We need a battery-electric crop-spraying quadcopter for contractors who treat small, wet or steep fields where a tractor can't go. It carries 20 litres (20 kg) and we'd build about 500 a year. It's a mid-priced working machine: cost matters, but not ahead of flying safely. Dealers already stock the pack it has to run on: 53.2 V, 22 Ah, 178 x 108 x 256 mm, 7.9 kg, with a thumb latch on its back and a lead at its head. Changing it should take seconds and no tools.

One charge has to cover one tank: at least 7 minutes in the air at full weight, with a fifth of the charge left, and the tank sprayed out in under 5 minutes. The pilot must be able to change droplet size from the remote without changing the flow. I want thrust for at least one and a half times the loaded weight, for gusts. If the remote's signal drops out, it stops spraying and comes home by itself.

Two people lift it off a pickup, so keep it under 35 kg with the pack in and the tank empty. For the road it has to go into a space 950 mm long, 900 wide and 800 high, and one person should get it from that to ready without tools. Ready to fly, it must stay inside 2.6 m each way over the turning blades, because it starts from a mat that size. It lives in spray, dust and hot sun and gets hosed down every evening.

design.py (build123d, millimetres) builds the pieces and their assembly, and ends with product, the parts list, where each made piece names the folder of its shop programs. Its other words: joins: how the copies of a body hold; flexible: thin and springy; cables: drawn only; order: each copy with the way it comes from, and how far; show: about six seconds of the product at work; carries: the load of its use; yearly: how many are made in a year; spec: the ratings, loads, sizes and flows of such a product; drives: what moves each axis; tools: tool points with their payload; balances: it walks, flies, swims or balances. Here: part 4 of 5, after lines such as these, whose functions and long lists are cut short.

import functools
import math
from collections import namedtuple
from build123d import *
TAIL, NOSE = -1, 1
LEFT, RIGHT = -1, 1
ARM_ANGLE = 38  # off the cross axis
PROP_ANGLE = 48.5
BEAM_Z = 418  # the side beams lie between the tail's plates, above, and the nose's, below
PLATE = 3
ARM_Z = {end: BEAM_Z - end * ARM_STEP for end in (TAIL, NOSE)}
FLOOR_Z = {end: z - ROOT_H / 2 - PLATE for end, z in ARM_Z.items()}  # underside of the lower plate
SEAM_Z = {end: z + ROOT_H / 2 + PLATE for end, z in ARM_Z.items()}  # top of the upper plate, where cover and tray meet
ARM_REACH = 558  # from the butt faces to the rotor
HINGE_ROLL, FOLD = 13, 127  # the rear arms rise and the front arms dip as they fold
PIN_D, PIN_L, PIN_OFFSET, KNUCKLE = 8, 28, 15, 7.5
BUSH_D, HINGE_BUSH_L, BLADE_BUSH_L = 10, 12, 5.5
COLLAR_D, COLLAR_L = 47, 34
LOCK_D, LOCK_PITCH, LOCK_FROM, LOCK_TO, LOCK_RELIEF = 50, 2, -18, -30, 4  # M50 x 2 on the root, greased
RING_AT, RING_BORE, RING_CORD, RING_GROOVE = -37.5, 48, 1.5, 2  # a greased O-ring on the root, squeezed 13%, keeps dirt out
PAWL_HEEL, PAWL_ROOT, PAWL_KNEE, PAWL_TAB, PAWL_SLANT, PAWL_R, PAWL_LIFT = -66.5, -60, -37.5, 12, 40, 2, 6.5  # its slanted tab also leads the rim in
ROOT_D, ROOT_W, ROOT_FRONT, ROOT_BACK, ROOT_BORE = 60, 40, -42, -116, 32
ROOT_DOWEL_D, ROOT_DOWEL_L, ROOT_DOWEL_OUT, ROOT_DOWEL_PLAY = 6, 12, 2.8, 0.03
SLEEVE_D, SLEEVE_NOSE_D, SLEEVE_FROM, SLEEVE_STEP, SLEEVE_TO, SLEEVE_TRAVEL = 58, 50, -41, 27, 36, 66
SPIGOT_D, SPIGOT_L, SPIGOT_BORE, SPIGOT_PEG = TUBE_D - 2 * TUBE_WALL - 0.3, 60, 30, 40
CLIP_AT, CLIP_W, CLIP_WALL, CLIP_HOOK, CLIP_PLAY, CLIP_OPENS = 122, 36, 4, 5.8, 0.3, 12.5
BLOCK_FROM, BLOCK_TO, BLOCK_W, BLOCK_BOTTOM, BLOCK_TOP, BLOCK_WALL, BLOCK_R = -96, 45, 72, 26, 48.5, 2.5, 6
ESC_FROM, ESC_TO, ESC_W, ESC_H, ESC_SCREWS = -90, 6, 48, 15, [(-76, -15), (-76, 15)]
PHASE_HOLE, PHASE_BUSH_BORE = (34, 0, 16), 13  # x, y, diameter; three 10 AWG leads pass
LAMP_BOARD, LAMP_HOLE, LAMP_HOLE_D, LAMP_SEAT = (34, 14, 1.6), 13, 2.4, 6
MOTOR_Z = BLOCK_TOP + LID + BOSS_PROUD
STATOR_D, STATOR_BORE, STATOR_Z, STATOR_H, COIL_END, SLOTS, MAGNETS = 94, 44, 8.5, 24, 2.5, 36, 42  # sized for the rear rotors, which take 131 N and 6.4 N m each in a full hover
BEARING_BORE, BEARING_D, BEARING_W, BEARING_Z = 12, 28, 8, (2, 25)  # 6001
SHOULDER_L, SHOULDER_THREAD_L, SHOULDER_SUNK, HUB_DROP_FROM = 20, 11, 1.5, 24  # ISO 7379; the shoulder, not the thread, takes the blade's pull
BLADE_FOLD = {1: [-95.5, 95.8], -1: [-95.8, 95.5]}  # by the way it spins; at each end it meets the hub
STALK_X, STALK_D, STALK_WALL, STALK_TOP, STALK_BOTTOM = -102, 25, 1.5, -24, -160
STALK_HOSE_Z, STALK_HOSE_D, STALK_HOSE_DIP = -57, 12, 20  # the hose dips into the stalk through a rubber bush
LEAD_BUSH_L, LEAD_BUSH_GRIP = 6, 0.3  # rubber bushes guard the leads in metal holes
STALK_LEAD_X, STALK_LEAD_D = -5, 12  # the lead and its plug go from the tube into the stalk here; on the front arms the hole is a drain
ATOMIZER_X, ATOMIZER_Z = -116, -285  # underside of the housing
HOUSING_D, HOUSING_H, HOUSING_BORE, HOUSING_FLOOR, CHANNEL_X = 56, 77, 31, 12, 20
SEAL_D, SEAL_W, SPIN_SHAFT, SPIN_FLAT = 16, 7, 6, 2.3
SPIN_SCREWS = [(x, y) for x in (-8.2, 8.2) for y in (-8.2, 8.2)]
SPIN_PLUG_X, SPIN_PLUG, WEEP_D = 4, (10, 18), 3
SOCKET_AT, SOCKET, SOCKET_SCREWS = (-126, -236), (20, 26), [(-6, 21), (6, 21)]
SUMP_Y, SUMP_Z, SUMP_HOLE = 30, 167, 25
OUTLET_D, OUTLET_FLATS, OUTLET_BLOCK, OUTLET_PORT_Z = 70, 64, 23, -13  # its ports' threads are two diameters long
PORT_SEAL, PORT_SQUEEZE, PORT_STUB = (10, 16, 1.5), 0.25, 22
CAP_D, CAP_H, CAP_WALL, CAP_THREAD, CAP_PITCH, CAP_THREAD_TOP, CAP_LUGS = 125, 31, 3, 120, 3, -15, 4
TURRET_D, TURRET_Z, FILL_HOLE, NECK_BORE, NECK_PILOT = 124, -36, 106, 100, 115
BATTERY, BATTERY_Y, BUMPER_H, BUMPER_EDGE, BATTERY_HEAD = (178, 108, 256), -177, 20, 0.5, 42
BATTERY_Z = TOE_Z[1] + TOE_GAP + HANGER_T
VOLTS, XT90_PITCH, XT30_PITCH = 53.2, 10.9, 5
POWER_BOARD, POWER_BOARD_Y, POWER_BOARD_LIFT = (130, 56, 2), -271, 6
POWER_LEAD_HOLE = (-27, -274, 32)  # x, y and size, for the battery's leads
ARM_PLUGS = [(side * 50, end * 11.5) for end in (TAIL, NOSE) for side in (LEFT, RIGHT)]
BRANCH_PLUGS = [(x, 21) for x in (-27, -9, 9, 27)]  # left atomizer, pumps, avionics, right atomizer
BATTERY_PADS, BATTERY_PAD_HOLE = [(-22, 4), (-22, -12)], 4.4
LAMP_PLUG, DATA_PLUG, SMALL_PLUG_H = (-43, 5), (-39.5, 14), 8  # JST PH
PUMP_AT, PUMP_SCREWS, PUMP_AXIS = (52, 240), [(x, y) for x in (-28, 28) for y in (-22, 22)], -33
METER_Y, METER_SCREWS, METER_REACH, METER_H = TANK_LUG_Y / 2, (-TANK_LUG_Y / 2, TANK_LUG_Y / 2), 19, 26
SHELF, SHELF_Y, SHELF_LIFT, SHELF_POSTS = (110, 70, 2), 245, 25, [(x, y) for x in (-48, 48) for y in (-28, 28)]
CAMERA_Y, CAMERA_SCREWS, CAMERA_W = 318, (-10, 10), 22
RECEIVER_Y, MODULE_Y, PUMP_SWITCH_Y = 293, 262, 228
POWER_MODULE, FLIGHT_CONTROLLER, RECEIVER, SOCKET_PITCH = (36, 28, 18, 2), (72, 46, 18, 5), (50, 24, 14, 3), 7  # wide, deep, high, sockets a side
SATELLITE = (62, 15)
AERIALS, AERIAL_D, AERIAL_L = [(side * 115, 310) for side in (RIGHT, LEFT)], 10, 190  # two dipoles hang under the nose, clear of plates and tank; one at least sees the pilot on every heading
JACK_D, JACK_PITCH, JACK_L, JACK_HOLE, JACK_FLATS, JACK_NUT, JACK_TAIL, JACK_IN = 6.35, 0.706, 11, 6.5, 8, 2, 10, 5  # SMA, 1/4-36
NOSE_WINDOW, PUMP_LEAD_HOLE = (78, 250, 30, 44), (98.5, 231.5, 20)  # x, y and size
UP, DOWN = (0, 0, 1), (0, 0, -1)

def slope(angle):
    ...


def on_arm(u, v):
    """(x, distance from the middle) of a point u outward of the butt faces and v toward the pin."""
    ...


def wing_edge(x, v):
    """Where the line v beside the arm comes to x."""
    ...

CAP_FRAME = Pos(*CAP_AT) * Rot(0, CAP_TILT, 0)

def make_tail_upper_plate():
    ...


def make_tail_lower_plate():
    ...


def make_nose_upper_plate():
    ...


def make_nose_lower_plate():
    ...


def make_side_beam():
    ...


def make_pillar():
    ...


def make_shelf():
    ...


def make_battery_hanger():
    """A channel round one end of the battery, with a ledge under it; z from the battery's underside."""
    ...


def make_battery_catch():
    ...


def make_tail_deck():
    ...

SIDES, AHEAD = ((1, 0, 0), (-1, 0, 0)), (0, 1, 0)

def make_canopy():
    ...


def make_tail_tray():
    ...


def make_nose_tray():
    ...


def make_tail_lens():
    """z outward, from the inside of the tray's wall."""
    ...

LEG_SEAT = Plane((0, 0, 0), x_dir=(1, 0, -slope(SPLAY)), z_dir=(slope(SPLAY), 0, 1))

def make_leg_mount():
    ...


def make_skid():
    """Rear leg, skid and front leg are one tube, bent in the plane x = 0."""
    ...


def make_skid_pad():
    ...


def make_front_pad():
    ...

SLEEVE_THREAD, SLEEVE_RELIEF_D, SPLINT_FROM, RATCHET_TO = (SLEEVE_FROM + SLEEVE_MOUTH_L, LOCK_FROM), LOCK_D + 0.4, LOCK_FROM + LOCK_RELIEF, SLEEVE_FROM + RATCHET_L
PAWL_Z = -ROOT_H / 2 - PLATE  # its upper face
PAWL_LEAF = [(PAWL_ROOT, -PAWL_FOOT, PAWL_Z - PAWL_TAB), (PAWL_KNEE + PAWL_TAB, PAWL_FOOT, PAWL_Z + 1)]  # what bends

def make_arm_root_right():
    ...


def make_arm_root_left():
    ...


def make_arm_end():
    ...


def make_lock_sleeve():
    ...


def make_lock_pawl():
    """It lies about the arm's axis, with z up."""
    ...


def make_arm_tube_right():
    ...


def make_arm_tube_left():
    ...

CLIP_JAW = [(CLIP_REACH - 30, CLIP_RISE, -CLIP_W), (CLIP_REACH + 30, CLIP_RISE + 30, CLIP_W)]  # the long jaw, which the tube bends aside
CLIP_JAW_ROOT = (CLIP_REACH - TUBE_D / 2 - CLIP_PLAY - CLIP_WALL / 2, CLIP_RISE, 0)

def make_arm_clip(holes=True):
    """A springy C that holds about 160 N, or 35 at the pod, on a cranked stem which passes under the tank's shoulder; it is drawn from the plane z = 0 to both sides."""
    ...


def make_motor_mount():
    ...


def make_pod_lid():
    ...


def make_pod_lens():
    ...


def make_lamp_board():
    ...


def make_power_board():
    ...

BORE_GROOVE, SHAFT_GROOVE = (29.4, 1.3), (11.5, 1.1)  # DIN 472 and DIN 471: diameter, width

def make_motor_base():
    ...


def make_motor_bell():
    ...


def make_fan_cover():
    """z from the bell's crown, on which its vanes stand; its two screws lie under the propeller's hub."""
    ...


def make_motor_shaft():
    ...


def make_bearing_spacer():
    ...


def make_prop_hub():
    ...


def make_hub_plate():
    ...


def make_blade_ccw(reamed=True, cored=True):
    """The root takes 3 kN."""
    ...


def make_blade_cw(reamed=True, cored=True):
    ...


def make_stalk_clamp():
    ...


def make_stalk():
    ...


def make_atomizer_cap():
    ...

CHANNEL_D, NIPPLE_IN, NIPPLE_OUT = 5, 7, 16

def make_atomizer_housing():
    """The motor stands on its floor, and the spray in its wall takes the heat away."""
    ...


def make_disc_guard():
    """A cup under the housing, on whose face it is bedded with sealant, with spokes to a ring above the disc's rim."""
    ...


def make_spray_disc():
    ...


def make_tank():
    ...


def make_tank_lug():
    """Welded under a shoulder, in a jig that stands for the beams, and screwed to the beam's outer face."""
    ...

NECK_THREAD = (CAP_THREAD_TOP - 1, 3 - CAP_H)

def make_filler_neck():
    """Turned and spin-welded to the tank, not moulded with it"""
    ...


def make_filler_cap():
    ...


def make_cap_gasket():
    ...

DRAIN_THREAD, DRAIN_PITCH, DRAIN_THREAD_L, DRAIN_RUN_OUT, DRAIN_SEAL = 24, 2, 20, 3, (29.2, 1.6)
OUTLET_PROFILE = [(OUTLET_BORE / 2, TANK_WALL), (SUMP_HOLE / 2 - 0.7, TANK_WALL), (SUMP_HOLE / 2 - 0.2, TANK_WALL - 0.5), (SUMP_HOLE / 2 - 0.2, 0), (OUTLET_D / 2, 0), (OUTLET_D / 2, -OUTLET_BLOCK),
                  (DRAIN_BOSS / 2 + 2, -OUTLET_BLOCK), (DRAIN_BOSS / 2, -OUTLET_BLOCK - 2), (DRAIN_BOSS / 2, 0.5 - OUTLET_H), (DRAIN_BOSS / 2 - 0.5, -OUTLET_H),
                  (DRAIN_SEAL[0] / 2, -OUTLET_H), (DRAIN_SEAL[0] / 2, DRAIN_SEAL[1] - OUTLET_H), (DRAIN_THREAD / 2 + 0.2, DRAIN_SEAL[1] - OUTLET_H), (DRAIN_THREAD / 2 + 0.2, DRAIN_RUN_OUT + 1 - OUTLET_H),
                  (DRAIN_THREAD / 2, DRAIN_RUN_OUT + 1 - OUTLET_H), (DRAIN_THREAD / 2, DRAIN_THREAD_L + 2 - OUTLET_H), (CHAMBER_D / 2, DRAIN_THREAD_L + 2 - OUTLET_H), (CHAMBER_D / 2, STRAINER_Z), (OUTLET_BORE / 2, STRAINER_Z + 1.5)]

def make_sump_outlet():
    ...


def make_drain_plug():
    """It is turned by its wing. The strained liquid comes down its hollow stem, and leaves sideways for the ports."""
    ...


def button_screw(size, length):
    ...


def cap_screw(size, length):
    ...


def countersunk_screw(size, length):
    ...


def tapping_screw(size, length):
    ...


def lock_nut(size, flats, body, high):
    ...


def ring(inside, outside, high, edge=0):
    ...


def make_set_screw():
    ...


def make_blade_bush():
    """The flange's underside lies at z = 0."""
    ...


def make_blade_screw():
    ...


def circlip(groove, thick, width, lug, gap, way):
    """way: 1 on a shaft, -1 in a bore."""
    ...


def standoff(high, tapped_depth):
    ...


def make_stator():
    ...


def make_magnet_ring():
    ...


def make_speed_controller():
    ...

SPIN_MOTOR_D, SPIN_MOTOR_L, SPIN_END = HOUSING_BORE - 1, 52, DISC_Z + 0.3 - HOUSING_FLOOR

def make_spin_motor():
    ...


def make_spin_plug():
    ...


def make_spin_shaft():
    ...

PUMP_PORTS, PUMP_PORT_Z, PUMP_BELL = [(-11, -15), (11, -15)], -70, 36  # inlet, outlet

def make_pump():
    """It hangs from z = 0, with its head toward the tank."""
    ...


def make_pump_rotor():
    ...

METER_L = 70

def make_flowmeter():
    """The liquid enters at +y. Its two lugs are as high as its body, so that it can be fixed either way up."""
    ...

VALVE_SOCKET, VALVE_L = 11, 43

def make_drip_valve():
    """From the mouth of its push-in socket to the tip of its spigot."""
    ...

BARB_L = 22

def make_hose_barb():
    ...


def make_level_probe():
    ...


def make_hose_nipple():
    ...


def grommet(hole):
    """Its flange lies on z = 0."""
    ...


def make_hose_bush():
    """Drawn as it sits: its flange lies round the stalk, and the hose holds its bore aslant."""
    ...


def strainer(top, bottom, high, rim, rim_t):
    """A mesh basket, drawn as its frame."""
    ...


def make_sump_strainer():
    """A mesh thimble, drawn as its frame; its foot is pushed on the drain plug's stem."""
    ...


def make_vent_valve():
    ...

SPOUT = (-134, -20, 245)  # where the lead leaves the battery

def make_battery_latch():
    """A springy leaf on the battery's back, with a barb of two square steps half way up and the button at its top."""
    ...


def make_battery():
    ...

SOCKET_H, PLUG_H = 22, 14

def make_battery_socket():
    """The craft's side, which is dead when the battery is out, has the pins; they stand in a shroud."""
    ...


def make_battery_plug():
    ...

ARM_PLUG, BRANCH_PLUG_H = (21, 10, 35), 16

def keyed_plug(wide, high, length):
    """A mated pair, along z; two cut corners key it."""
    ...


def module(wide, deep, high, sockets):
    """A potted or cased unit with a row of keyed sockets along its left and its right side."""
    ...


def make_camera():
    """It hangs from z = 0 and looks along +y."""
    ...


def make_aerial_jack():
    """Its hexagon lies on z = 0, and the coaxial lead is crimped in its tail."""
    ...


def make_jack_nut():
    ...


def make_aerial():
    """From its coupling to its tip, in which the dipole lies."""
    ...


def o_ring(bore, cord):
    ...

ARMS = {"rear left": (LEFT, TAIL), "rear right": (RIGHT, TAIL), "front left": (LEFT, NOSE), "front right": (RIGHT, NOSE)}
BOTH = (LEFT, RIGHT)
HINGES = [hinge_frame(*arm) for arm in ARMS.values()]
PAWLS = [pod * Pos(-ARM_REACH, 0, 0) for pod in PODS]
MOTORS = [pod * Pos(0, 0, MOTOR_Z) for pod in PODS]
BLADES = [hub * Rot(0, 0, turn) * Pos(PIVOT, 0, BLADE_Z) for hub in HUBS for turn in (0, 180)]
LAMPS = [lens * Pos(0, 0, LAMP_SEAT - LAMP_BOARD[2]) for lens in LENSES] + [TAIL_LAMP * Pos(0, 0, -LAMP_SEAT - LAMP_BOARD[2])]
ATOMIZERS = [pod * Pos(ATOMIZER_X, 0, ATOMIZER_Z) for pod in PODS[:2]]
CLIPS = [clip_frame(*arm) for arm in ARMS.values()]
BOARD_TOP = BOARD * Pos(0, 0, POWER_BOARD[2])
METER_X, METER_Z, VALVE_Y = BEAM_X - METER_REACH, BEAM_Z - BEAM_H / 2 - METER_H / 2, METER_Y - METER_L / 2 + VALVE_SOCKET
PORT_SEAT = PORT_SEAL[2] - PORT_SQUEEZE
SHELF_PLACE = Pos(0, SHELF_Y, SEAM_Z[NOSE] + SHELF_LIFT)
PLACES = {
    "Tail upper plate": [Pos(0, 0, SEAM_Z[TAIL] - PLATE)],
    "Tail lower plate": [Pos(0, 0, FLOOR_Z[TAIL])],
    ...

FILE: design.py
# ==== Leads and hoses
# They are tied to the beams and wrapped in spiral sleeving through each fold, and each hose's end has an ear clamp; none of these is drawn

BEND = 3.15  # diameters
BATTERY_LEAD, PHASE_LEAD, ARM_LEAD, BRANCH_LEAD, SIGNAL_LEAD, THIN_LEAD, HOSE = 6.5, 5.5, 4.5, 4, 3, 2.5, 8
PHASES = [(-1.6, -2.8, 38), (-1.6, 2.8, 38), (3.2, 0, 33)]  # their places in the bush, and the heights at which they leave the controller
RED_LEAD, BLACK_LEAD, WHITE_HOSE = "red rubber", "black rubber", "white plastic"
IN_WAY = {"hose": (-8, -4), "plus": (-6, 7), "minus": (-6, 2.3), "atomizer": (0, 5), "signal": (1, -3)}  # side by side past the fold: toward the pin, up
SLACK_AT = {"atomizer": 60, "plus": 115, "minus": 165, "hose": 230, "signal": 330}  # round the tube's wall, where the three loose turns begin
SLACK_FROM, SLACK_R, SLACK_PITCH = -442, 15, 86
LANE = (102.5, 107.5, 113.5)  # between tank and beam
BOARD_Z, ARM_PLUG_X = BOARD_TOP.position.Z, abs(ARM_PLUGS[0][0]) + ARM_PLUG[2]
UNDER_CANOPY, UNDER_FLOOR = SEAM_Z[NOSE], FLOOR_Z[NOSE] + PLATE
PORT_TIP = OUTLET_FLATS / 2 + PORT_SEAT + BARB_L


def lead(d, finish, *corners):
    """A lead through corners (body, point), each rounded."""
    points = [Vector(point) for _, point in corners]
    ways = [(b - a).normalized() for a, b in zip(points, points[1:])]
    through = [(corners[0][0], points[0], ways[0])]
    for (body, _), point, come, go in zip(corners[1:], points[1:], ways, ways[1:]):
        reach = max(BEND * d * slope(come.get_angle(go) / 2), 2)
        through += [(body, point - come * reach, come), (body, point + go * reach, go)]
    return {"d": d, "finish": finish, "through": through + [(corners[-1][0], points[-1], ways[-1])]}


def in_frame(side, *points):
    return [("frame", (side * x, y, z)) for x, y, z in points]


def in_arm(arm, *points):
    """Points in a pod's coordinates, with y toward the pin on every arm."""
    side, end = ARMS[arm]
    spots = [(x, on_arm(ARM_REACH + x, y), z) for x, y, z in points]
    return [(f"{arm} arm" if x > -ARM_REACH else "frame", (side * plan[0], end * plan[1], ARM_Z[end] + z)) for x, plan, z in spots]


def through_fold(arm, what, x):
    """From the line x in the frame into the root, past the pin, and through three loose turns in the tube, which give the 50 that the fold takes."""
    (side, end), (v, w), angles = ARMS[arm], IN_WAY[what], [math.radians(SLACK_AT[what] + 90 * k) for k in range(13)]
    turns = [(SLACK_FROM + k * SLACK_PITCH / 4, SLACK_R * math.cos(a), SLACK_R * math.sin(a)) for k, a in enumerate(angles)]
    return in_frame(side, (x, end * wing_edge(x, v)[1], ARM_Z[end] + w)) + in_arm(arm, (ROOT_FRONT - ARM_REACH, v, w), (COLLAR_L + SPIGOT_L - ARM_REACH, v, w), *turns)


def socket(unit, y, z, k):
    """The mouth of a unit's socket k, counted from the middle."""
    return (unit[0] / 2 + 1.5, y + k * SOCKET_PITCH, z + unit[2] / 2)


def run_to(x, mouth):
    return [mouth, (x, *mouth[1:])]


def controller_socket(k):
    return socket(FLIGHT_CONTROLLER, SHELF_Y, UNDER_CANOPY, k)


def module_socket(y, k):
    return socket(POWER_MODULE, y, UNDER_FLOOR, k)


def receiver_socket(k):
    return socket(RECEIVER, RECEIVER_Y, UNDER_CANOPY, k)


def supply_leads():
    (x, y), top, leads = SOCKET_AT, SEAM_Z[TAIL], []
    for k, finish in enumerate((RED_LEAD, BLACK_LEAD)):
        at, back, pad = x - 4 + 8 * k, BATTERY_Y + SPOUT[1], (BATTERY_PADS[k][0], POWER_BOARD_Y + BATTERY_PADS[k][1])
        leads.append(lead(BATTERY_LEAD, BLACK_LEAD, *in_frame(RIGHT, (at, back, BATTERY_Z + BATTERY[2]), (at, back, top + 100), (at, y - 3, top + 100), (at, y - 3, top + SOCKET_H + PLUG_H))))
        z = top + 7.5 + 7 * k
        leads.append(lead(BATTERY_LEAD, finish, *in_frame(RIGHT, (x + SOCKET[0] / 2, y - 9, z), (-85, y - 9, z), (*pad, z), (*pad, BOARD_Z))))
    hole, data, z = (POWER_LEAD_HOLE[0] - 8, POWER_LEAD_HOLE[1] - 2), (DATA_PLUG[0], POWER_BOARD_Y + DATA_PLUG[1]), top + 7
    return leads + [  # the pack's CAN: to the plug, and from the socket to the board
        lead(SIGNAL_LEAD, BLACK_LEAD, *in_frame(RIGHT, (x, back - 10, BATTERY_Z + BATTERY[2]), (x, back - 10, top + 88), (x, y + 7, top + 88), (x, y + 7, top + SOCKET_H + PLUG_H))),
        lead(SIGNAL_LEAD, BLACK_LEAD, *in_frame(RIGHT, (x, y - SOCKET[1] / 2, z), (x, y - 28, z), (*hole, z), (*hole, top - 16), (*data, top - 29), (*data, BOARD_Z + SMALL_PLUG_H)))]


def arm_leads(arm):
    """Plus, minus and CAN to the speed controller; from there three phases and the lamp's pair."""
    (side, end), leads, low = ARMS[arm], [], ARM_Z[NOSE]
    for way, what, finish in ((1, "plus", RED_LEAD), (-1, "minus", BLACK_LEAD)):
        y, z, step = POWER_BOARD_Y + end * abs(ARM_PLUGS[0][1]) - way * side * XT90_PITCH / 2, BOARD_Z + ARM_PLUG[1] / 2, way * 2.4
        if end == TAIL:
            first = in_frame(side, (ARM_PLUG_X, y, z), (LANE[1] - 2, y, z + 4 + 1.5 * step), (LANE[1] - 2, -225, ARM_Z[end] + IN_WAY[what][1])) + through_fold(arm, what, LANE[1] - 2)
        else:
            first = in_frame(side, (ARM_PLUG_X, y, z), (LANE[0], y, z - 3 + step), (LANE[0], -155 + step, z - 5 + step), (LANE[0], -112 + step, BEAM_Z - 6 + step), (LANE[0], 75 + step, BEAM_Z - 6 + step),
                             (LANE[0], 125 + step, ARM_Z[end] + IN_WAY[what][1])) + through_fold(arm, what, LANE[0])
        leads.append(lead(ARM_LEAD, finish, *first, *in_arm(arm, (-60, 10 * way, 5), (33, 10 * way, 5), (33, 10 * way, 37), (ESC_TO, 10 * way, 37))))
    x, y, z = mouth = controller_socket(-2 if end == NOSE else -1)
    if end == TAIL:
        first = in_frame(side, *run_to(80, mouth), (80, y, low + 15), (LANE[1], 195, low + 15), (LANE[1], 150, low + 15), (LANE[1], 100, BEAM_Z + 6), (LANE[1], -112, BEAM_Z + 6))
    else:
        first = in_frame(side, *run_to(72, mouth), (72, y + 4, low - 3), (LANE[1], 197, low - 3))
    leads.append(lead(SIGNAL_LEAD, BLACK_LEAD, *first, *through_fold(arm, "signal", LANE[1]), *in_arm(arm, (-145, 12, 8), (-115, 4, 14.5), (-80, 0, 13), (0, 4, 13), (22, 16, 13), (22, 16, 35), (ESC_TO, 16, 35))))
    leads += [lead(PHASE_LEAD, BLACK_LEAD, *in_arm(arm, (ESC_TO, y, z), (PHASE_HOLE[0] + x, y, z), (PHASE_HOLE[0] + x, y, MOTOR_Z + STATOR_Z - COIL_END))) for x, y, z in PHASES]
    return leads + [lead(THIN_LEAD, BLACK_LEAD, *in_arm(arm, (ESC_TO, -16, 35), (38, -16, 35), (38, -16, 16), (38, 0, 6), (BLOCK_TO + LAMP_SEAT - LAMP_BOARD[2], 0, 5)))]


def spray_lines(arm):
    """Sump, pump, flowmeter, drip valve, atomizer; and their leads. The two pumps are alike, not mirrored: the right one's inlet lies inboard, and the left one's outboard."""
    side, port_z = ARMS[arm][0], FLOOR_Z[NOSE] + PUMP_PORT_Z
    inlet, outlet = [(PUMP_AT[0] + side * x, PUMP_AT[1] + y) for x, y in PUMP_PORTS]
    barb_z, nipple, lead_x, pump_z = SUMP_Z + OUTLET_PORT_Z, ATOMIZER_X + CHANNEL_X, STALK_X + STALK_LEAD_X, FLOOR_Z[NOSE] + PUMP_AXIS
    plug, over = (BRANCH_PLUGS[-1][0], POWER_BOARD_Y + BRANCH_PLUGS[-1][1]), ARM_Z[TAIL] + 13
    into_stalk = [(STALK_X + (STALK_D - STALK_WALL) / 2 + x, 0, STALK_HOSE_Z + x * slope(STALK_HOSE_DIP)) for x in (17, -18)]
    return [
        lead(HOSE, WHITE_HOSE, *in_frame(side, (PORT_TIP, SUMP_Y, barb_z), (85, SUMP_Y, barb_z), (78, 90, barb_z), (*inlet, port_z - 67), (*inlet, port_z))),
        lead(HOSE, WHITE_HOSE, *in_frame(side, (*outlet, port_z), (*outlet, port_z - 30), (108, 194, port_z - 30), (METER_X, 105, METER_Z), (METER_X, METER_Y + METER_L / 2, METER_Z))),
        lead(HOSE, WHITE_HOSE, *in_frame(side, (METER_X, VALVE_Y - VALVE_L, METER_Z), (METER_X, -80, METER_Z)), *through_fold(arm, "hose", LANE[2]),
             *in_arm(arm, (-90, -8, -4), (-30, 0, 0), (33, 0, 0), (33, 0, -51), *into_stalk, (-104, 0, -110), (-100, 0, -160), (nipple, 0, -185), (nipple, 0, ATOMIZER_Z + HOUSING_H + NIPPLE_OUT))),
        lead(BRANCH_LEAD, BLACK_LEAD, *in_frame(side, (*plug, BOARD_Z + BRANCH_PLUG_H), (*plug, over), (LANE[0] - 3, plug[1], over)), *through_fold(arm, "atomizer", LANE[0] - 3),
             *in_arm(arm, (-150, 3, 1), (lead_x, 1, 0), (lead_x, 0, -40), (STALK_X - 2, 7.5, -62), (STALK_X - 2, 7.5, -100), (lead_x - 0.5, 4.5, -125), (lead_x - 0.5, 2, -165),
                     (ATOMIZER_X + SPIN_PLUG_X, 0, ATOMIZER_Z + HOUSING_FLOOR + SPIN_MOTOR_L + SPIN_PLUG[1]))),
        lead(BRANCH_LEAD, BLACK_LEAD, *in_frame(side, *run_to(PUMP_LEAD_HOLE[0] - 2, module_socket(PUMP_SWITCH_Y, 0.5)), (PUMP_LEAD_HOLE[0] - 2, PUMP_LEAD_HOLE[1], pump_z), (PUMP_AT[0] + 23, PUMP_LEAD_HOLE[1], pump_z))),
        lead(THIN_LEAD, BLACK_LEAD, *in_frame(side, *run_to(87, controller_socket(0)), (87, SHELF_Y, METER_Z + 6), (LANE[2] - 1, 205, METER_Z + 6), (LANE[2] - 1, 85, METER_Z + 6), *[(METER_X - 8, METER_Y + y, METER_Z + 6) for y in (44, 22)])),
    ]

def nose_feed(side, mouth):
    """A fused branch from the power board to a unit in the nose: the avionics' on the right, the pumps' on the left."""
    plug, over, low = (BRANCH_PLUGS[2][0], POWER_BOARD_Y + BRANCH_PLUGS[2][1]), ARM_Z[TAIL] + 20, ARM_Z[NOSE]
    return lead(BRANCH_LEAD, BLACK_LEAD, *in_frame(side, (*plug, BOARD_Z + BRANCH_PLUG_H), (*plug, over), (LANE[0], plug[1], over), (LANE[0], -160, over), (LANE[0], -110, BEAM_Z + 6), (LANE[0], 85, BEAM_Z + 6),
                                                   (LANE[0], 140, low + 16), (LANE[0], 185, low + 10), (LANE[0], 200, low - 14), *run_to(LANE[0], mouth)[::-1]))


def avionics_leads():
    antenna_z, lamp, probe_z, low = SHELF_PLACE.position.Z + SHELF[2] + SATELLITE[1] / 2, LAMPS[-1].position, SUMP_Z + OUTLET_PORT_Z, ARM_Z[NOSE]
    plug, aerial = (LAMP_PLUG[0], POWER_BOARD_Y + LAMP_PLUG[1]), AERIALS[0]
    tether = [("cap", (CAP_FRAME * Pos(*p)).position) for p in ((10, 0, 2.5), (45, -14, 5), (78, -24, 3))] + [("frame", (CAP_FRAME * Pos(*p)).position) for p in ((86, -27, -34), (CAP_THREAD / 2 - 2, -18, TURRET_Z + 2))]
    return [
        nose_feed(RIGHT, module_socket(MODULE_Y, -0.5)), nose_feed(LEFT, module_socket(PUMP_SWITCH_Y, -0.5)),
        lead(SIGNAL_LEAD, BLACK_LEAD, *in_frame(RIGHT, *run_to(74, module_socket(MODULE_Y, 0.5)), *run_to(74, controller_socket(1))[::-1])),
        lead(THIN_LEAD, BLACK_LEAD, *in_frame(RIGHT, *run_to(62, controller_socket(2)), (62, SHELF_Y + 8, antenna_z), (SATELLITE[0] / 2 - 1, SHELF_Y + 8, antenna_z))),
        lead(THIN_LEAD, BLACK_LEAD, *in_frame(LEFT, *run_to(58, controller_socket(2)), *run_to(58, receiver_socket(-1))[::-1])),
        lead(THIN_LEAD, BLACK_LEAD, *in_frame(RIGHT, *run_to(84, receiver_socket(0)), (84, 263, UNDER_CANOPY + 7), (84, 263, low + 10), (50, CAMERA_Y, low + 10), (16, CAMERA_Y, low + 10))),
        lead(THIN_LEAD, BLACK_LEAD, *in_frame(LEFT, *run_to(78, controller_socket(1)), (78, SHELF_Y + 7, low + 5), (95, 236, low - 10), (95, 234, probe_z + 36), (0, 130, probe_z), (0, SUMP_Y + PORT_TIP, probe_z))),
        lead(THIN_LEAD, BLACK_LEAD, *in_frame(RIGHT, (*plug, BOARD_Z + SMALL_PLUG_H), (*plug, lamp.Z), (plug[0], lamp.Y + 11, lamp.Z), (0, lamp.Y + 11, lamp.Z), tuple(lamp))),
        *[lead(THIN_LEAD, BLACK_LEAD, *in_frame(side, *run_to(89, receiver_socket(1)), (89, 267, UNDER_CANOPY + 7), (89, 267, low + 3), (*aerial, low + 3), (*aerial, UNDER_FLOOR + JACK_TAIL))) for side in BOTH],  # coaxial
        lead(BRANCH_LEAD, BLACK_LEAD, *tether),
    ]


# ==== Bodies, joints and the order of assembly

def every(*names):
    return [f"{name}-{n + 1}" for name in names for n in range(len(PLACES[name]))]


def share(k, of, *names):
    """The copies of these pieces that belong to the k-th of so many like units."""
    return [copy for name in names for copy in every(name)[k * len(PLACES[name]) // of:(k + 1) * len(PLACES[name]) // of]]


def place_of(copy):
    name, _, number = copy.rpartition("-")
    return PLACES[name][int(number) - 1]


def heading(place, way):
    return tuple(round(v, 6) for v in (place * Pos(*way)).position - place.position)


def handed(name, k):
    return f"{name} {('left', 'right')[k % 2]}-{k // 2 + 1}"


def blade(n):
    return ("Blade ccw-1", "Blade ccw-2", *every("Blade cw"), "Blade ccw-3", "Blade ccw-4")[n]


OUT = (1, 0, 0)
SPIN = {arm: side * end for arm, (side, end) in ARMS.items()}  # 1: anticlockwise from above
SLEEVE_TURN = 360 * SLEEVE_TRAVEL / LOCK_PITCH  # it leaves its thread after seven turns, and slides the rest of the way
PARK_OUT = {TAIL: 0, NOSE: 6}  # the front blades park a little outward, clear of the rear sleeves
CAP_TURN = 360 * (CAP_H + CAP_THREAD_TOP + 14) / CAP_PITCH  # it is free after four turns, and is lifted the rest of the way


def parked(arm):
    """Before an arm folds, its sleeve is drawn back and its blades lie along the tube, where their wave washers keep them."""
    end = ARMS[arm][1]
    return {f"{arm} sleeve": SLEEVE_TURN, f"{arm} rotor": SPIN[arm] * (ARM_ANGLE + PROP_ANGLE - 90 - PARK_OUT[end]), f"{arm} blade 1": -90 * end, f"{arm} blade 2": 90 * end}


def joint(name, kind, on, place, axis, **more):
    return {"name": name, "type": kind, "on": on, "moves": name, "at": place.position, "axis": heading(place, axis), **more}


def mechanism():
    bodies, joints, stops, limbs, followers = {"frame": []}, [], [], [], []
    for k, (arm, (_, end)) in enumerate(ARMS.items()):
        bodies[f"{arm} arm"] = [handed("Arm tube", k)] + share(
            k, 4, "Arm end", "Hinge bush", "Tube peg", "Motor mount", "Clamp screw", "Mount peg", "Speed controller", "Controller screw", "Pod lid", "Lid screw", "Pod lens", "Lens screw",
            "Motor base", "Motor screw", "Phase bush", "Stator", "Bearing outer", "Bearing spacer", "Bore circlip") + share(k, 5, "Lamp board", "Lamp screw")
        bodies[f"{arm} sleeve"] = share(k, 4, "Lock sleeve")
        bodies[f"{arm} rotor"] = share(k, 4, "Motor shaft", "Motor bell", "Magnet ring", "Bearing inner", "Shaft circlip", "Fan cover", "Fan screw", "Prop hub", "Hub plate", "Hub screw", "Blade screw", "Blade washer")
        first = parked(arm)
        if end == TAIL:  # the front arm is out of the way by then
            front = arm.replace("rear", "front")
            first |= {**parked(front), f"{front} arm": FOLD}
        joints += [  # open, the sleeve clamps and splints the joint; folded, the clip holds the arm
                   joint(f"{arm} arm", "hinge", "frame", HINGES[k] * Pos(0, PIN_OFFSET, 0), UP, range=[0, FOLD], after=first, holds_by=[f"Arm end-{k + 1}", handed("Arm root", k)]),
                   joint(f"{arm} sleeve", "screw", f"{arm} arm", HINGES[k], OUT, pitch=LOCK_PITCH, range=[0, SLEEVE_TURN], comes_out=True, after={f"{arm} pawl": PAWL_LIFT}, holds_by=share(k, 4, "Lock pawl", "Lock sleeve")),
                   joint(f"{arm} rotor", "hinge", f"{arm} arm", MOTORS[k], UP)]
        stops += [{"joint": f"{arm} arm", "at": 0, "between": [f"Arm end-{k + 1}", handed("Arm root", k)]}, {"joint": f"{arm} arm", "at": FOLD, "between": [handed("Arm tube", k), f"Arm clip-{k + 1}"]}]
        limbs.append({"name": f"{arm} clip", "of": f"Arm clip-{k + 1}", "box": CLIP_JAW, "at": (CLIPS[k] * Pos(*CLIP_JAW_ROOT)).position, "axis": heading(CLIPS[k], UP), "range": [0, CLIP_OPENS]})
        limbs.append({"name": f"{arm} pawl", "of": f"Lock pawl-{k + 1}", "box": PAWL_LEAF, "at": (PAWLS[k] * Pos(PAWL_ROOT, 0, PAWL_Z)).position, "axis": heading(PAWLS[k], AHEAD), "range": [0, PAWL_LIFT]})
        followers.append({"joint": f"{arm} clip", "between": [f"{arm} clip", handed("Arm tube", k)], "toward": -1})
        for n in (2 * k, 2 * k + 1):
            name = f"{arm} blade {n % 2 + 1}"
            bodies[name] = [blade(n), *share(n, 8, "Blade bush")]
            joints.append(joint(name, "hinge", f"{arm} rotor", BLADES[n], UP, range=BLADE_FOLD[SPIN[arm]], holds_by=[f"Blade washer-{n + 1}", bodies[name][-1]]))
            stops += [{"joint": name, "at": at, "between": [blade(n), f"Prop hub-{k + 1}"]} for at in joints[-1]["range"]]
    for k, hand in enumerate(("left", "right")):
        bodies[f"rear {hand} arm"] += share(k, 2, "Stalk clamp", "Stalk clamp screw", "Lead bush", "Stalk", "Hose bush", "Stalk bolt", "Stalk nut", "Atomizer cap", "Atomizer cap screw", "Atomizer housing",
                                            "Hose nipple", "Atomizer motor", "Atomizer plug", "Shaft seal", "Disc guard", "Guard screw")
        bodies[f"{hand} disc"] = share(k, 2, "Atomizer shaft", "Spray disc", "Disc washer", "Disc screw")
        bodies[f"{hand} pump"] = share(k, 2, "Pump rotor")
        joints += [joint(f"{hand} disc", "hinge", f"rear {hand} arm", ATOMIZERS[k], UP), joint(f"{hand} pump", "hinge", "frame", PLACES["Pump rotor"][k], UP)]
    bodies["cap"] = every("Filler cap", "Cap gasket", "Vent valve")
    joints.append(joint("cap", "screw", "frame", CAP_FRAME, UP, pitch=CAP_PITCH, range=[0, CAP_TURN], comes_out=True))
    return {"bodies": bodies, "joints": joints, "stops": stops, "limbs": limbs, "followers": followers}


def paired(first, second, how):
    """Joins between the copies of two pieces, in turn; the first may have several for each of the second."""
    a, b = (names if isinstance(names, list) else every(names) for names in (first, second))
    return [[copy, b[n * len(b) // len(a)], how] for n, copy in enumerate(a)]


def put(copies, way=UP, travel=40, **more):
    """Steps that bring these copies in from way, in their own coordinates."""
    steps = {}
    for copy in copies:
        steps.setdefault(heading(place_of(copy), way), []).append(copy)
    return [{"put": names, "from": source, "travel": travel, **more} for source, names in steps.items()]


def built(name, base, steps, way=UP, travel=40):
    """A group that is built aside on base, and then brought in from way, in base's coordinates."""
    return [{"group": name, "steps": [{"put": [base]}, *steps]}, {"put": [f"@{name}"], "from": heading(place_of(base), way), "travel": travel}]


def lamp_steps(k):
    return put(share(k, 5, "Lamp board"), DOWN) + put(share(k, 5, "Lamp screw"))


def frame_steps():
    screws = [every("Root screw")[a:b] for a, b in ((0, 4), (4, 8), (8, 14), (14, 20))]
    roots = [built(f"{arm} root", handed("Arm root", k), put(share(k, 4, "Root dowel"), travel=15), (0, 0, side), 60) for k, (arm, (side, _)) in enumerate(ARMS.items())]
    return [
        {"put": every("Tail lower plate")}, *roots[0], *roots[1], *put(screws[0]), *put(every("Side beam"), DOWN), *put(share(0, 2, "Beam screw"), travel=50),
        *built("nose", "Nose upper plate-1", [*roots[2], *roots[3], *put(screws[1])], DOWN), *put(share(1, 2, "Beam screw"), travel=50),
        *put(every("Board spacer")), *built("power board", "Power board-1", [{"put": every("Arm plug", "Branch plug"), "from": UP, "travel": 20}], travel=60), *put(every("Board screw")),
        *put(share(0, 2, "Pillar"), travel=60), *put(every("Tail upper plate")), *put(screws[2]), *put(every("Supply grommet")),
        *put(every("Camera"), DOWN), *put(every("Camera screw")), *put(share(1, 2, "Pillar"), DOWN, 60),
        *built("nose floor", "Nose lower plate-1", put(every("Grommet", "Power module", "Pump switch", "Aerial jack")) + put(every("Jack nut"), travel=15), DOWN, 80), *put(screws[3]),
        *put(every("Lock pawl"), DOWN, 20), *put(every("Pawl screw"), travel=20),
        *built("tail tray", "Tail tray-1", built("status lamp", "Tail lens-1", lamp_steps(4), DOWN, 20), DOWN, 120), *put(every("Nose tray"), DOWN, 100), *put(every("Tray screw") + share(1, 2, "Wing screw")),
        *[step for k in range(4) for step in built(f"leg mount {k + 1}", f"Leg mount-{k + 1}", put(share(k, 4, "Leg dowel")), tuple(-LEG_SEAT.z_dir))], *put(every("Leg screw"), travel=80),
        *[step for k in range(2) for step in built(f"skid {k + 1}", f"Skid-{k + 1}", [{"put": [hose], "along": f"Skid-{k + 1}"} for hose in share(k, 2, "Skid pad", "Front pad")], DOWN, 100)],
        *put(every("Leg bolt"), travel=45), *put(every("Leg nut"), travel=15)]


def arm_steps(k, arm):
    def own(*names):
        return share(k, 4, *names)

    (lower, upper) = zip(own("Bearing outer"), own("Bearing inner"))
    bell = built(f"{arm} bell", *own("Motor bell"), put(own("Motor shaft"), travel=60) + put(own("Magnet ring"), DOWN, 50), travel=60)
    # The shaft is pressed in while a tubular anvil still reaches the upper bearing's inner ring. The lower bearing follows, pressed on both its rings, with the shaft's head on the anvil.
    motor = (put(own("Phase bush"), travel=15) + put(own("Stator")) + put(upper, DOWN) + bell + put(own("Bearing spacer"), DOWN) + put(lower, DOWN) + put(own("Bore circlip"), DOWN, 10) + put(own("Shaft circlip"), DOWN, 10)
             + put(own("Fan cover")) + put(own("Fan screw")))
    pod = (put(own("Speed controller")) + put(own("Controller screw")) + put(own("Pod lid")) + put(own("Lid screw")) + built(f"{arm} motor", *own("Motor base"), motor) + put(own("Motor screw"))
           + built(f"{arm} lamp", *own("Pod lens"), lamp_steps(k)) + put(own("Lens screw")))
    return ([{"put": own("Sleeve ring"), "in_place": "opened"}]  # it is stretched over the collar
            + built(f"{arm} tube", *own("Arm end"), put(own("Hinge bush")) + put([handed("Arm tube", k)], OUT, 80) + put(own("Tube peg")), OUT, 60) + put(own("Hinge pin"))
            + put(own("Lock sleeve"), OUT, 620) + (put(share(k, 2, "Stalk clamp"), OUT, 140) + put(share(k, 2, "Stalk clamp screw")) + put(share(k, 2, "Lead bush"), DOWN) if k < 2 else [])
            + built(f"{arm} pod", *own("Motor mount"), pod, OUT, 120) + put(own("Mount peg", "Clamp screw")))


def atomizer_steps(k):
    def own(*names):
        return share(k, 2, *names)

    steps = (put(own("Shaft seal"), DOWN) + put(own("Hose nipple")) + put(own("Atomizer motor", "Atomizer shaft"), travel=100) + put(own("Disc guard"), DOWN) + put(own("Guard screw"))
             + put(own("Spray disc"), DOWN) + put(own("Disc washer"), DOWN) + put(own("Disc screw")) + put(own("Atomizer plug")) + put(own("Atomizer cap")) + put(own("Atomizer cap screw"))
             + put(own("Stalk")) + put(own("Hose bush"), OUT, 15))
    return built(f"atomizer {k + 1}", *own("Atomizer housing"), steps, DOWN) + put(own("Stalk bolt"), travel=50) + put(own("Stalk nut"), travel=15)


def equipment_steps():
    outlet = put(every("Port seal")) + put(every("Hose barb", "Level probe"))
    drain = built("drain", "Drain plug-1", put(every("Drain seal"), travel=50) + put(every("Sump strainer")), DOWN, 115)
    tank = built("outlet", "Sump outlet-1", outlet, DOWN) + drain + put(every("Tank lug"), DOWN) + put(every("Filler neck")) + put(every("Filler basket"), travel=90)
    hangers = []
    for k, side in enumerate(BOTH):  # each goes down the middle of the bay, and then outward
        group, _ = built(f"hanger {k + 1}", f"Battery hanger-{k + 1}", put(share(k, 2, "Battery catch"), OUT, 15) + put(share(k, 2, "Catch screw")))
        hangers += [group, {"put": [f"@{group['group']}"], "path": [(-side * 15, 0, 0), (0, 0, 300)]}]
    return ([{"put": share(k, 2, "Pump", "Pump rotor"), "from": DOWN, "travel": 40} for k in range(2)] + put(every("Pump screw"), travel=20)
            + [{"put": every("Flowmeter"), "from": DOWN, "travel": 40}] + put(every("Flowmeter screw")) + put(every("Drip valve"), travel=20) + put(every("Flight controller", "Radio receiver", "Standoff")) + put(every("Shelf")) + put(every("Shelf screw", "Satellite receiver"))
            + built("tank", "Tank-1", tank, travel=420) + put(every("Tank washer")) + put(every("Tank screw")) + hangers + put(every("Hanger screw", "Battery socket")) + put(every("Socket screw")) + put(every("Tail deck", "Canopy"), travel=160)
            + put(every("Cover screw") + share(0, 2, "Wing screw"), travel=60) + put(every("Aerial")) + put(every("Arm clip"), OUT, 60) + put(every("Clip screw"))
            + built("cap", "Filler cap-1", put(every("Cap gasket"), DOWN) + put(every("Vent valve"))) + put(every("Battery", "Battery latch"), travel=300) + put(every("Battery plug")))


def propeller_steps(k, arm):
    """Blades are paired to 30 g mm of moment, and the finished propeller is balanced to 50 g mm (grade G 16) by sanding the heavy tip; at the arm's resonance that leaves 35 N."""
    blades = [step for n in (2 * k, 2 * k + 1) for step in built(f"blade {n + 1}", blade(n), put(share(n, 8, "Blade bush")))]
    steps = blades + put(share(k, 4, "Blade washer")) + put(share(k, 4, "Hub plate")) + put(share(k, 4, "Blade screw"))
    return built(f"{arm} propeller", f"Prop hub-{k + 1}", steps) + put(share(k, 4, "Hub screw"))


def working(turns):
    """The two discs turn against each other, so that their sprays are mirror images."""
    return {**{f"{arm} rotor": SPIN[arm] * 360 * turns for arm in ARMS}, **{f"{hand} {what}": way * 720 * turns for hand, side in (("left", LEFT), ("right", RIGHT)) for what, way in (("disc", -side), ("pump", -1))}}


def folded(end, angle):
    return {f"{arm} arm": angle for arm, (_, at) in ARMS.items() if at == end}


def pawls(angle):
    return {f"{arm} pawl": angle for arm in ARMS}


STOWED = {name: value for arm in ARMS for name, value in parked(arm).items()}


if __name__ == "__main__":
    def copies(name, piece):
        return [place * piece for place in PLACES[name]]

    assembly = Compound(children=[
        *copies("Tail upper plate", make_tail_upper_plate()),  # Tail upper plate
        *copies("Tail lower plate", make_tail_lower_plate()),  # Tail lower plate
        *copies("Nose upper plate", make_nose_upper_plate()),  # Nose upper plate
        *copies("Nose lower plate", make_nose_lower_plate()),  # Nose lower plate
        *copies("Side beam", make_side_beam()),  # Side beam
        *copies("Arm root left", make_arm_root_left()),  # Arm root left
        *copies("Arm root right", make_arm_root_right()),  # Arm root right
        *copies("Root screw", button_screw(5, 12)),  # Root screw
        *copies("Beam screw", button_screw(6, 45)),  # Beam screw
        *copies("Root dowel", ring(0, ROOT_DOWEL_D, ROOT_DOWEL_L, 0.6)),  # Root dowel
        *copies("Lock pawl", make_lock_pawl()),  # Lock pawl
        *copies("Pawl screw", button_screw(3, 8)),  # Pawl screw
        *copies("Sleeve ring", o_ring(RING_BORE, RING_CORD)),  # Sleeve ring
        *copies("Grommet", grommet(PUMP_LEAD_HOLE[2])),  # Grommet
        *copies("Supply grommet", grommet(POWER_LEAD_HOLE[2])),  # Supply grommet
        *copies("Pillar", make_pillar()),  # Pillar
        *copies("Leg screw", button_screw(8, 70)),  # Leg screw
        *copies("Leg mount", make_leg_mount()),  # Leg mount
        *copies("Leg dowel", ring(0, 3, 8, 0.3)),  # Leg dowel
        *copies("Skid", make_skid()),  # Skid
        *copies("Skid pad", make_skid_pad()),  # Skid pad
        *copies("Front pad", make_front_pad()),  # Front pad
        *copies("Leg bolt", button_screw(4, 35)),  # Leg bolt
        *copies("Leg nut", lock_nut(4, 7, 3.2, 5)),  # Leg nut
        *copies("Tail deck", make_tail_deck()),  # Tail deck
        *copies("Tail tray", make_tail_tray()),  # Tail tray
        *copies("Canopy", make_canopy()),  # Canopy
        *copies("Nose tray", make_nose_tray()),  # Nose tray
        *copies("Cover screw", cap_screw(3, 6)),  # Cover screw
        *copies("Tray screw", cap_screw(3, 6)),  # Tray screw
        *copies("Wing screw", cap_screw(3, 10)),  # Wing screw
        *copies("Tail lens", make_tail_lens()),  # Tail lens
        *copies("Arm clip", make_arm_clip()),  # Arm clip
        *copies("Clip screw", button_screw(4, 10)),  # Clip screw
        *copies("Arm end", make_arm_end()),  # Arm end
        *copies("Hinge bush", ring(PIN_D + 0.04, BUSH_D, HINGE_BUSH_L, 0.3)),  # Hinge bush
        *copies("Hinge pin", ring(0, PIN_D, PIN_L, 0.8)),  # Hinge pin
        *copies("Arm tube left", make_arm_tube_left()),  # Arm tube left
        *copies("Arm tube right", make_arm_tube_right()),  # Arm tube right
        *copies("Tube peg", make_set_screw()),  # Tube peg
        *copies("Lock sleeve", make_lock_sleeve()),  # Lock sleeve
        *copies("Motor mount", make_motor_mount()),  # Motor mount
        *copies("Clamp screw", cap_screw(4, 16)),  # Clamp screw
        *copies("Mount peg", button_screw(4, 6)),  # Mount peg
        *copies("Speed controller", make_speed_controller()),  # Speed controller
        *copies("Controller screw", button_screw(3, 8)),  # Controller screw
        *copies("Pod lid", make_pod_lid()),  # Pod lid
        *copies("Lid screw", button_screw(3, 8)),  # Lid screw
        *copies("Pod lens", make_pod_lens()),  # Pod lens
        *copies("Lens screw", cap_screw(3, 10)),  # Lens screw
        *copies("Lamp board", make_lamp_board()),  # Lamp board
        *copies("Lamp screw", tapping_screw(2.2, 6.5)),  # Lamp screw
        *copies("Phase bush", ring(PHASE_BUSH_BORE, PHASE_HOLE[2] + LEAD_BUSH_GRIP, LEAD_BUSH_L, 0.4)),  # Phase bush
        *copies("Motor base", make_motor_base()),  # Motor base
        *copies("Motor screw", cap_screw(4, 30)),  # Motor screw
        *copies("Stator", make_stator()),  # Stator
        *copies("Bearing outer", ring(BEARING_BORE + 5.2, BEARING_D, BEARING_W, 0.3)),  # Bearing outer
        *copies("Bearing inner", ring(BEARING_BORE, BEARING_BORE + 5.1, BEARING_W)),  # Bearing inner
        *copies("Bearing spacer", make_bearing_spacer()),  # Bearing spacer
        *copies("Bore circlip", circlip(BORE_GROOVE[0], 1.2, 2.6, 4.8, 5.4, -1)),  # Bore circlip
        *copies("Shaft circlip", circlip(SHAFT_GROOVE[0], 1, 1.6, 2.6, 3.3, 1)),  # Shaft circlip
        *copies("Motor shaft", make_motor_shaft()),  # Motor shaft
        *copies("Motor bell", make_motor_bell()),  # Motor bell
        *copies("Magnet ring", make_magnet_ring()),  # Magnet ring
        *copies("Fan cover", make_fan_cover()),  # Fan cover
        *copies("Fan screw", button_screw(3, 5)),  # Fan screw
        *copies("Prop hub", make_prop_hub()),  # Prop hub
        *copies("Hub plate", make_hub_plate()),  # Hub plate
        *copies("Hub screw", button_screw(4, 35)),  # Hub screw
        *copies("Blade screw", make_blade_screw()),  # Blade screw
        *copies("Blade washer", ring(8.4, 16, 0.5)),  # Blade washer
        *copies("Blade bush", make_blade_bush()),  # Blade bush
        *copies("Blade ccw", make_blade_ccw()),  # Blade ccw
        *copies("Blade cw", make_blade_cw()),  # Blade cw
        *copies("Stalk clamp", make_stalk_clamp()),  # Stalk clamp
        *copies("Stalk clamp screw", cap_screw(4, 14)),  # Stalk clamp screw
        *copies("Lead bush", ring(5, STALK_LEAD_D + LEAD_BUSH_GRIP, LEAD_BUSH_L, 0.4)),  # Lead bush
        *copies("Stalk", make_stalk()),  # Stalk
        *copies("Hose bush", make_hose_bush()),  # Hose bush
        *copies("Stalk bolt", button_screw(4, 40)),  # Stalk bolt
        *copies("Stalk nut", lock_nut(4, 7, 3.2, 5)),  # Stalk nut
        *copies("Atomizer cap", make_atomizer_cap()),  # Atomizer cap
        *copies("Atomizer cap screw", button_screw(3, 8)),  # Atomizer cap screw
        *copies("Atomizer housing", make_atomizer_housing()),  # Atomizer housing
        *copies("Hose nipple", make_hose_nipple()),  # Hose nipple
        *copies("Atomizer motor", make_spin_motor()),  # Atomizer motor
        *copies("Atomizer shaft", make_spin_shaft()),  # Atomizer shaft
        *copies("Atomizer plug", make_spin_plug()),  # Atomizer plug
        *copies("Shaft seal", ring(SPIN_SHAFT, SEAL_D, SEAL_W, 0.4)),  # Shaft seal
        *copies("Disc guard", make_disc_guard()),  # Disc guard
        *copies("Guard screw", button_screw(3, 20)),  # Guard screw
        *copies("Spray disc", make_spray_disc()),  # Spray disc
        *copies("Disc washer", ring(3.2, 9, 0.8)),  # Disc washer
        *copies("Disc screw", button_screw(3, 8)),  # Disc screw
        *copies("Tank", make_tank()),  # Tank
        *copies("Tank lug", make_tank_lug()),  # Tank lug
        *copies("Tank washer", ring(5.3, 10, 1)),  # Tank washer
        *copies("Tank screw", button_screw(5, 20)),  # Tank screw
        *copies("Filler neck", make_filler_neck()),  # Filler neck
        *copies("Filler basket", strainer(NECK_BORE - 1, 84, 70, FILL_HOLE, 2)),  # Filler basket
        *copies("Filler cap", make_filler_cap()),  # Filler cap
        *copies("Cap gasket", make_cap_gasket()),  # Cap gasket
        *copies("Vent valve", make_vent_valve()),  # Vent valve
        *copies("Sump outlet", make_sump_outlet()),  # Sump outlet
        *copies("Sump strainer", make_sump_strainer()),  # Sump strainer
        *copies("Drain plug", make_drain_plug()),  # Drain plug
        *copies("Drain seal", o_ring(DRAIN_THREAD, 2)),  # Drain seal
        *copies("Port seal", ring(*PORT_SEAL)),  # Port seal
        *copies("Hose barb", make_hose_barb()),  # Hose barb
        *copies("Level probe", make_level_probe()),  # Level probe
        *copies("Pump", make_pump()),  # Pump
        *copies("Pump rotor", make_pump_rotor()),  # Pump rotor
        *copies("Pump screw", button_screw(3, 6)),  # Pump screw
        *copies("Flowmeter", make_flowmeter()),  # Flowmeter
        *copies("Flowmeter screw", button_screw(3, 30)),  # Flowmeter screw
        *copies("Drip valve", make_drip_valve()),  # Drip valve
        *copies("Battery hanger", make_battery_hanger()),  # Battery hanger
        *copies("Hanger screw", button_screw(3, 5)),  # Hanger screw
        *copies("Battery catch", make_battery_catch()),  # Battery catch
        *copies("Catch screw", countersunk_screw(3, 10)),  # Catch screw
        *copies("Battery", make_battery()),  # Battery
        *copies("Battery latch", make_battery_latch()),  # Battery latch
        *copies("Battery socket", make_battery_socket()),  # Battery socket
        *copies("Socket screw", button_screw(3, 6)),  # Socket screw
        *copies("Battery plug", make_battery_plug()),  # Battery plug
        *copies("Power board", make_power_board()),  # Power board
        *copies("Board spacer", standoff(POWER_BOARD_LIFT, 5)),  # Board spacer
        *copies("Board screw", button_screw(3, 6)),  # Board screw
        *copies("Arm plug", keyed_plug(*ARM_PLUG)),  # Arm plug
        *copies("Branch plug", keyed_plug(15.3, 5.6, BRANCH_PLUG_H)),  # Branch plug
        *copies("Power module", module(*POWER_MODULE)),  # Power module
        *copies("Pump switch", module(*POWER_MODULE)),  # Pump switch
        *copies("Flight controller", module(*FLIGHT_CONTROLLER)),  # Flight controller
        *copies("Radio receiver", module(*RECEIVER)),  # Radio receiver
        *copies("Aerial jack", make_aerial_jack()),  # Aerial jack
        *copies("Jack nut", make_jack_nut()),  # Jack nut
        *copies("Aerial", make_aerial()),  # Aerial
        *copies("Shelf", make_shelf()),  # Shelf
        *copies("Standoff", standoff(SHELF_LIFT, 8)),  # Standoff
        *copies("Shelf screw", button_screw(3, 8)),  # Shelf screw
        *copies("Satellite receiver", ring(0, *SATELLITE, 3)),  # Satellite receiver
        *copies("Camera", make_camera()),  # Camera
        *copies("Camera screw", button_screw(3, 8)),  # Camera screw
    ])

AL6061, AL6063, AL7075, AL5052, A380 = "aluminium 6061-T6", "aluminium 6063-T6", "aluminium 7075-T6", "aluminium 5052-H32", "aluminium A380"
NYLON, PBT, ACETAL, SPRING_STEEL = "PA6-GF30", "PBT-GF30", "acetal (POM)", "stainless spring steel 301"
BLACK, POWDER, DARK, GREY, BLUE, WHITE = "#28282a anodised aluminium", "#28282a paint", "#2a2a2c plastic", "#707174 plastic", "#4b4a8f plastic", "#ececec plastic"
STAINLESS = {"material": "stainless steel A2", "finish": "blackened stainless steel"}


def thread(male, d, pitch, start, end):
    return {"male": male, "d": d, "pitch": pitch, "from": start, "to": end}


def made(folder, material, finish, *threads):
    return {"folder": folder, "material": material, "finish": finish, **({"threads": threads} if threads else {})}


def unit(name, material, finish, grams, *threads, **more):
    return {"bought": name, "material": material, "finish": finish, "grams": grams, **({"threads": threads} if threads else {}), **more}


ROOT_THREAD = thread(True, LOCK_D, LOCK_PITCH, (LOCK_FROM, 0, 0), (LOCK_TO, 0, 0))
PACK = "lithium battery 14S 53.2 V 22 Ah, with protection board, thermistor, isolated CAN, thumb latch and lead"
LIFT_MOTOR = "frameless outrunner motor 94 x 24, 36 slots and 42 magnets, 53 V 80 KV, 7.2 N m, 14 peak"
SPIN_MOTOR = "potted brushless atomizer motor 30 x 52 with a 10 mm pilot, driver and socket, IP67, 53 V 360 W 7 A, 20000 rpm"

product = {
    "name": "Crop-spraying quadcopter, 20 litres",
    "yearly": 500,
    "pieces": {
        "Tail upper plate": made("tail_upper_plate", AL7075, BLACK),
        "Tail lower plate": made("tail_lower_plate", AL7075, BLACK),
        "Nose upper plate": made("nose_upper_plate", AL7075, BLACK),
        "Nose lower plate": made("nose_lower_plate", AL7075, BLACK),
        "Side beam": made("side_beam", AL6061, BLACK),
        "Arm root left": made("arm_root_left", AL6061, BLACK, ROOT_THREAD),
        "Arm root right": made("arm_root_right", AL6061, BLACK, ROOT_THREAD),
        "Root screw": {"bought": "ISO7380 M5x12", **STAINLESS},
        "Beam screw": {"bought": "ISO7380 M6x45", **STAINLESS},
        "Root dowel": {"bought": "ISO2338 6x12", **STAINLESS},
        "Lock pawl": {**made("lock_pawl", SPRING_STEEL, "stainless steel"), "flexible": True},
        "Pawl screw": {"bought": "ISO7380 M3x8", **STAINLESS},
        "Sleeve ring": {"bought": "ORING 48x1.5"},
        "Grommet": unit("flanged rubber lead bush for a 20 mm hole, 15 inside, 6 long", "rubber EPDM", "black rubber", 1.7),
        "Supply grommet": unit("flanged rubber lead bush for a 32 mm hole, 27 inside, 6 long", "rubber EPDM", "black rubber", 2.9),
        "Pillar": made("pillar", AL6061, BLACK),
        "Leg screw": {"bought": "ISO7380 M8x70", **STAINLESS},
        "Leg mount": made("leg_mount", AL6061, BLACK),
        "Leg dowel": {"bought": "ISO2338 3x8", **STAINLESS},
        "Skid": made("skid", AL6063, BLACK),
        "Skid pad": unit("EPDM rubber hose 24 x 39, 120 long", "rubber EPDM", "black rubber", 90, flexible=True),
        "Front pad": unit("EPDM rubber hose 24 x 39, 85 long", "rubber EPDM", "black rubber", 64, flexible=True),
        "Leg bolt": {"bought": "ISO7380 M4x35", **STAINLESS},
        "Leg nut": {"bought": "ISO10511 M4", **STAINLESS},
        "Tail deck": made("tail_deck", "ASA", BLUE),
        "Tail tray": made("tail_tray", "ASA", DARK),
        "Canopy": made("canopy", "ASA", BLUE),
        "Nose tray": made("nose_tray", "ASA", DARK),
        "Cover screw": {"bought": "ISO4762 M3x6", **STAINLESS},
        "Tray screw": {"bought": "ISO4762 M3x6", **STAINLESS},
        "Wing screw": {"bought": "ISO4762 M3x10", **STAINLESS},
        "Tail lens": made("tail_lens", "PC", "#2f5a3a plastic"),
        "Arm clip": made("arm_clip", NYLON, DARK),
        "Clip screw": {"bought": "ISO7380 M4x10", **STAINLESS},
        "Arm end": made("arm_end", AL7075, BLACK),
        "Hinge bush": unit("wrapped composite bush 8 x 10 x 12", "mild steel strip with sintered bronze and PTFE lining", "tin-plated steel", 2.5),
        "Hinge pin": {"bought": "ISO2338 8x28", **STAINLESS},
        "Arm tube left": made("arm_tube_left", AL7075, BLACK),
        "Arm tube right": made("arm_tube_right", AL7075, BLACK),

        "Tube peg": {"bought": "ISO4026 M5x5", **STAINLESS},
        "Lock sleeve": made("lock_sleeve", AL6061, BLACK, thread(False, LOCK_D, LOCK_PITCH, *[(x, 0, 0) for x in SLEEVE_THREAD])),
        "Motor mount": made("motor_mount", A380, POWDER),
        "Clamp screw": {"bought": "ISO4762 M4x16", **STAINLESS},
        "Mount peg": {"bought": "ISO7380 M4x6", **STAINLESS},
        "Speed controller": unit("potted FOC speed controller 14S 53 V 80 A, 120 A peak, CAN, with 12 V lamp output", "aluminium", "aluminium", 130, *[thread(False, 3, 0.5, (x, y, 0), (x, y, 7)) for x, y in ESC_SCREWS]),
        "Controller screw": {"bought": "ISO7380 M3x8", **STAINLESS},
        "Pod lid": made("pod_lid", NYLON, DARK),
        "Lid screw": {"bought": "ISO7380 M3x8", **STAINLESS},
        "Pod lens": made("pod_lens", "PC", "clear"),
        "Lens screw": {"bought": "ISO4762 M3x10", **STAINLESS},
        "Lamp board": made("lamp_board", "FR4", "white"),
        "Lamp screw": {"bought": "TAPPING 2.2x6.5", **STAINLESS},
        "Phase bush": unit("rubber lead bush for a 16 mm hole, 13 inside, 6 long", "rubber EPDM", "black rubber", 0.5),
        "Motor base": made("motor_base", AL6061, BLACK),
        "Motor screw": {"bought": "ISO4762 M4x30", **STAINLESS},
        "Stator": unit(LIFT_MOTOR, "electrical steel and copper", "copper", 670),
        "Bearing outer": {"bought": "BEARING 6001"},
        "Bearing inner": {"bought": "BEARING 6001"},
        "Bearing spacer": made("bearing_spacer", AL6061, "aluminium"),
        "Bore circlip": unit("bore circlip DIN 472 28 x 1.2, groove 29.4 x 1.3", "spring steel", "blackened spring steel", 1.8, flexible=True),
        "Shaft circlip": unit("shaft circlip DIN 471 12 x 1, groove 11.5 x 1.1", "spring steel", "blackened spring steel", 0.5, flexible=True),
        "Motor shaft": made("motor_shaft", "stainless steel 420", "stainless steel"),
        "Motor bell": made("motor_bell", AL6061, BLACK),
        "Magnet ring": unit(LIFT_MOTOR, "steel and NdFeB", "nickel", 190),
        "Fan cover": made("fan_cover", NYLON, DARK),
        "Fan screw": {"bought": "ISO7380 M3x5", **STAINLESS},
        "Prop hub": made("prop_hub", AL7075, BLACK),
        "Hub plate": made("hub_plate", AL7075, BLACK),
        "Hub screw": {"bought": "ISO7380 M4x35", **STAINLESS},
        "Blade screw": unit("shoulder screw 8 x 20, M6, ISO 7379, 12.9, zinc flake to ISO 10683", "alloy steel 12.9", "zinc flake steel", 15.1, thread(True, 6, 1, (0, 0, -2.6), (0, 0, -SHOULDER_THREAD_L))),
        "Blade washer": {"bought": "DIN137 M8"},
        "Blade bush": unit("flanged composite bush 8 x 10 x 5.5, flange 15", "mild steel strip with sintered bronze and PTFE lining", "tin-plated steel", 1.9),
        "Blade ccw": made("blade_ccw", PBT, GREY),
        "Blade cw": made("blade_cw", PBT, GREY),
        "Stalk clamp": made("stalk_clamp", AL6061, BLACK),
        "Stalk clamp screw": {"bought": "ISO4762 M4x14", **STAINLESS},
        "Lead bush": unit("split rubber lead bush for a 12 mm hole, 5 inside, 6 long", "rubber EPDM", "black rubber", 0.7),
        "Stalk": made("stalk", AL6061, BLACK),
        "Hose bush": unit("flanged rubber lead bush for a 12 mm hole, 8 inside", "rubber EPDM", "black rubber", 0.6),
        "Stalk bolt": {"bought": "ISO7380 M4x40", **STAINLESS},
        "Stalk nut": {"bought": "ISO10511 M4", **STAINLESS},
        "Atomizer cap": made("atomizer_cap", NYLON, DARK),
        "Atomizer cap screw": {"bought": "ISO7380 M3x8", **STAINLESS},
        "Atomizer housing": made("atomizer_housing", AL6061, BLACK),
        "Hose nipple": unit("hose barb M6 for 6 mm hose, with thread sealant", "stainless steel 316", "stainless steel", 4, thread(True, 6, 1, (0, 0, 0), (0, 0, -NIPPLE_IN))),
        "Atomizer motor": unit(SPIN_MOTOR, "aluminium", "aluminium", 135, *[thread(False, 3, 0.5, (x, y, 0), (x, y, 7)) for x, y in SPIN_SCREWS]),
        "Atomizer shaft": unit(SPIN_MOTOR, "stainless steel", "stainless steel", 7, thread(False, 3, 0.5, (0, 0, SPIN_END), (0, 0, SPIN_END + 9))),
        "Atomizer plug": unit("sealed round plug, 10 across, two 10 A and two signal pins, IP67", "PA6", "black plastic", 3),
        "Shaft seal": unit("rotary shaft seal 6 x 16 x 7, type A, fkm", "rubber FKM", "black rubber", 2.5),
        "Disc guard": made("disc_guard", NYLON, DARK),
        "Guard screw": {"bought": "ISO7380 M3x20", **STAINLESS},
        "Spray disc": made("spray_disc", ACETAL, DARK),
        "Disc washer": unit("large washer M3, 3.2 x 9 x 0.8, ISO 7093", "stainless steel", "stainless steel", 0.35),
        "Disc screw": {"bought": "ISO7380 M3x8", **STAINLESS},
        "Tank": made("tank", "HDPE", WHITE),
        "Tank lug": made("tank_lug", "HDPE", WHITE),
        "Tank washer": {"bought": "ISO7089 M5", **STAINLESS},
        "Tank screw": {"bought": "ISO7380 M5x20", **STAINLESS},
        "Filler neck": made("filler_neck", "HDPE", WHITE, thread(True, CAP_THREAD, CAP_PITCH, (0, 0, NECK_THREAD[0]), (0, 0, NECK_THREAD[1]))),
        "Filler basket": unit("mesh filler basket 100 x 70", "PP", "white plastic", 30),
        "Filler cap": made("filler_cap", "PP", DARK, thread(False, CAP_THREAD, CAP_PITCH, (0, 0, -CAP_H), (0, 0, CAP_THREAD_TOP))),
        "Cap gasket": made("cap_gasket", "rubber FKM", "black rubber"),
        "Vent valve": unit("barbed breather valve for a 6 mm hole", "rubber FKM", "black rubber", 2),
        "Sump outlet": made("sump_outlet", "HDPE", DARK, thread(False, DRAIN_THREAD, DRAIN_PITCH, (0, 0, OUTLET_PROFILE[14][1]), (0, 0, OUTLET_PROFILE[15][1]))),
        "Sump strainer": unit("push-on mesh suction strainer 20 x 75, 50 mesh, socket 16", "PP", "white plastic", 5),
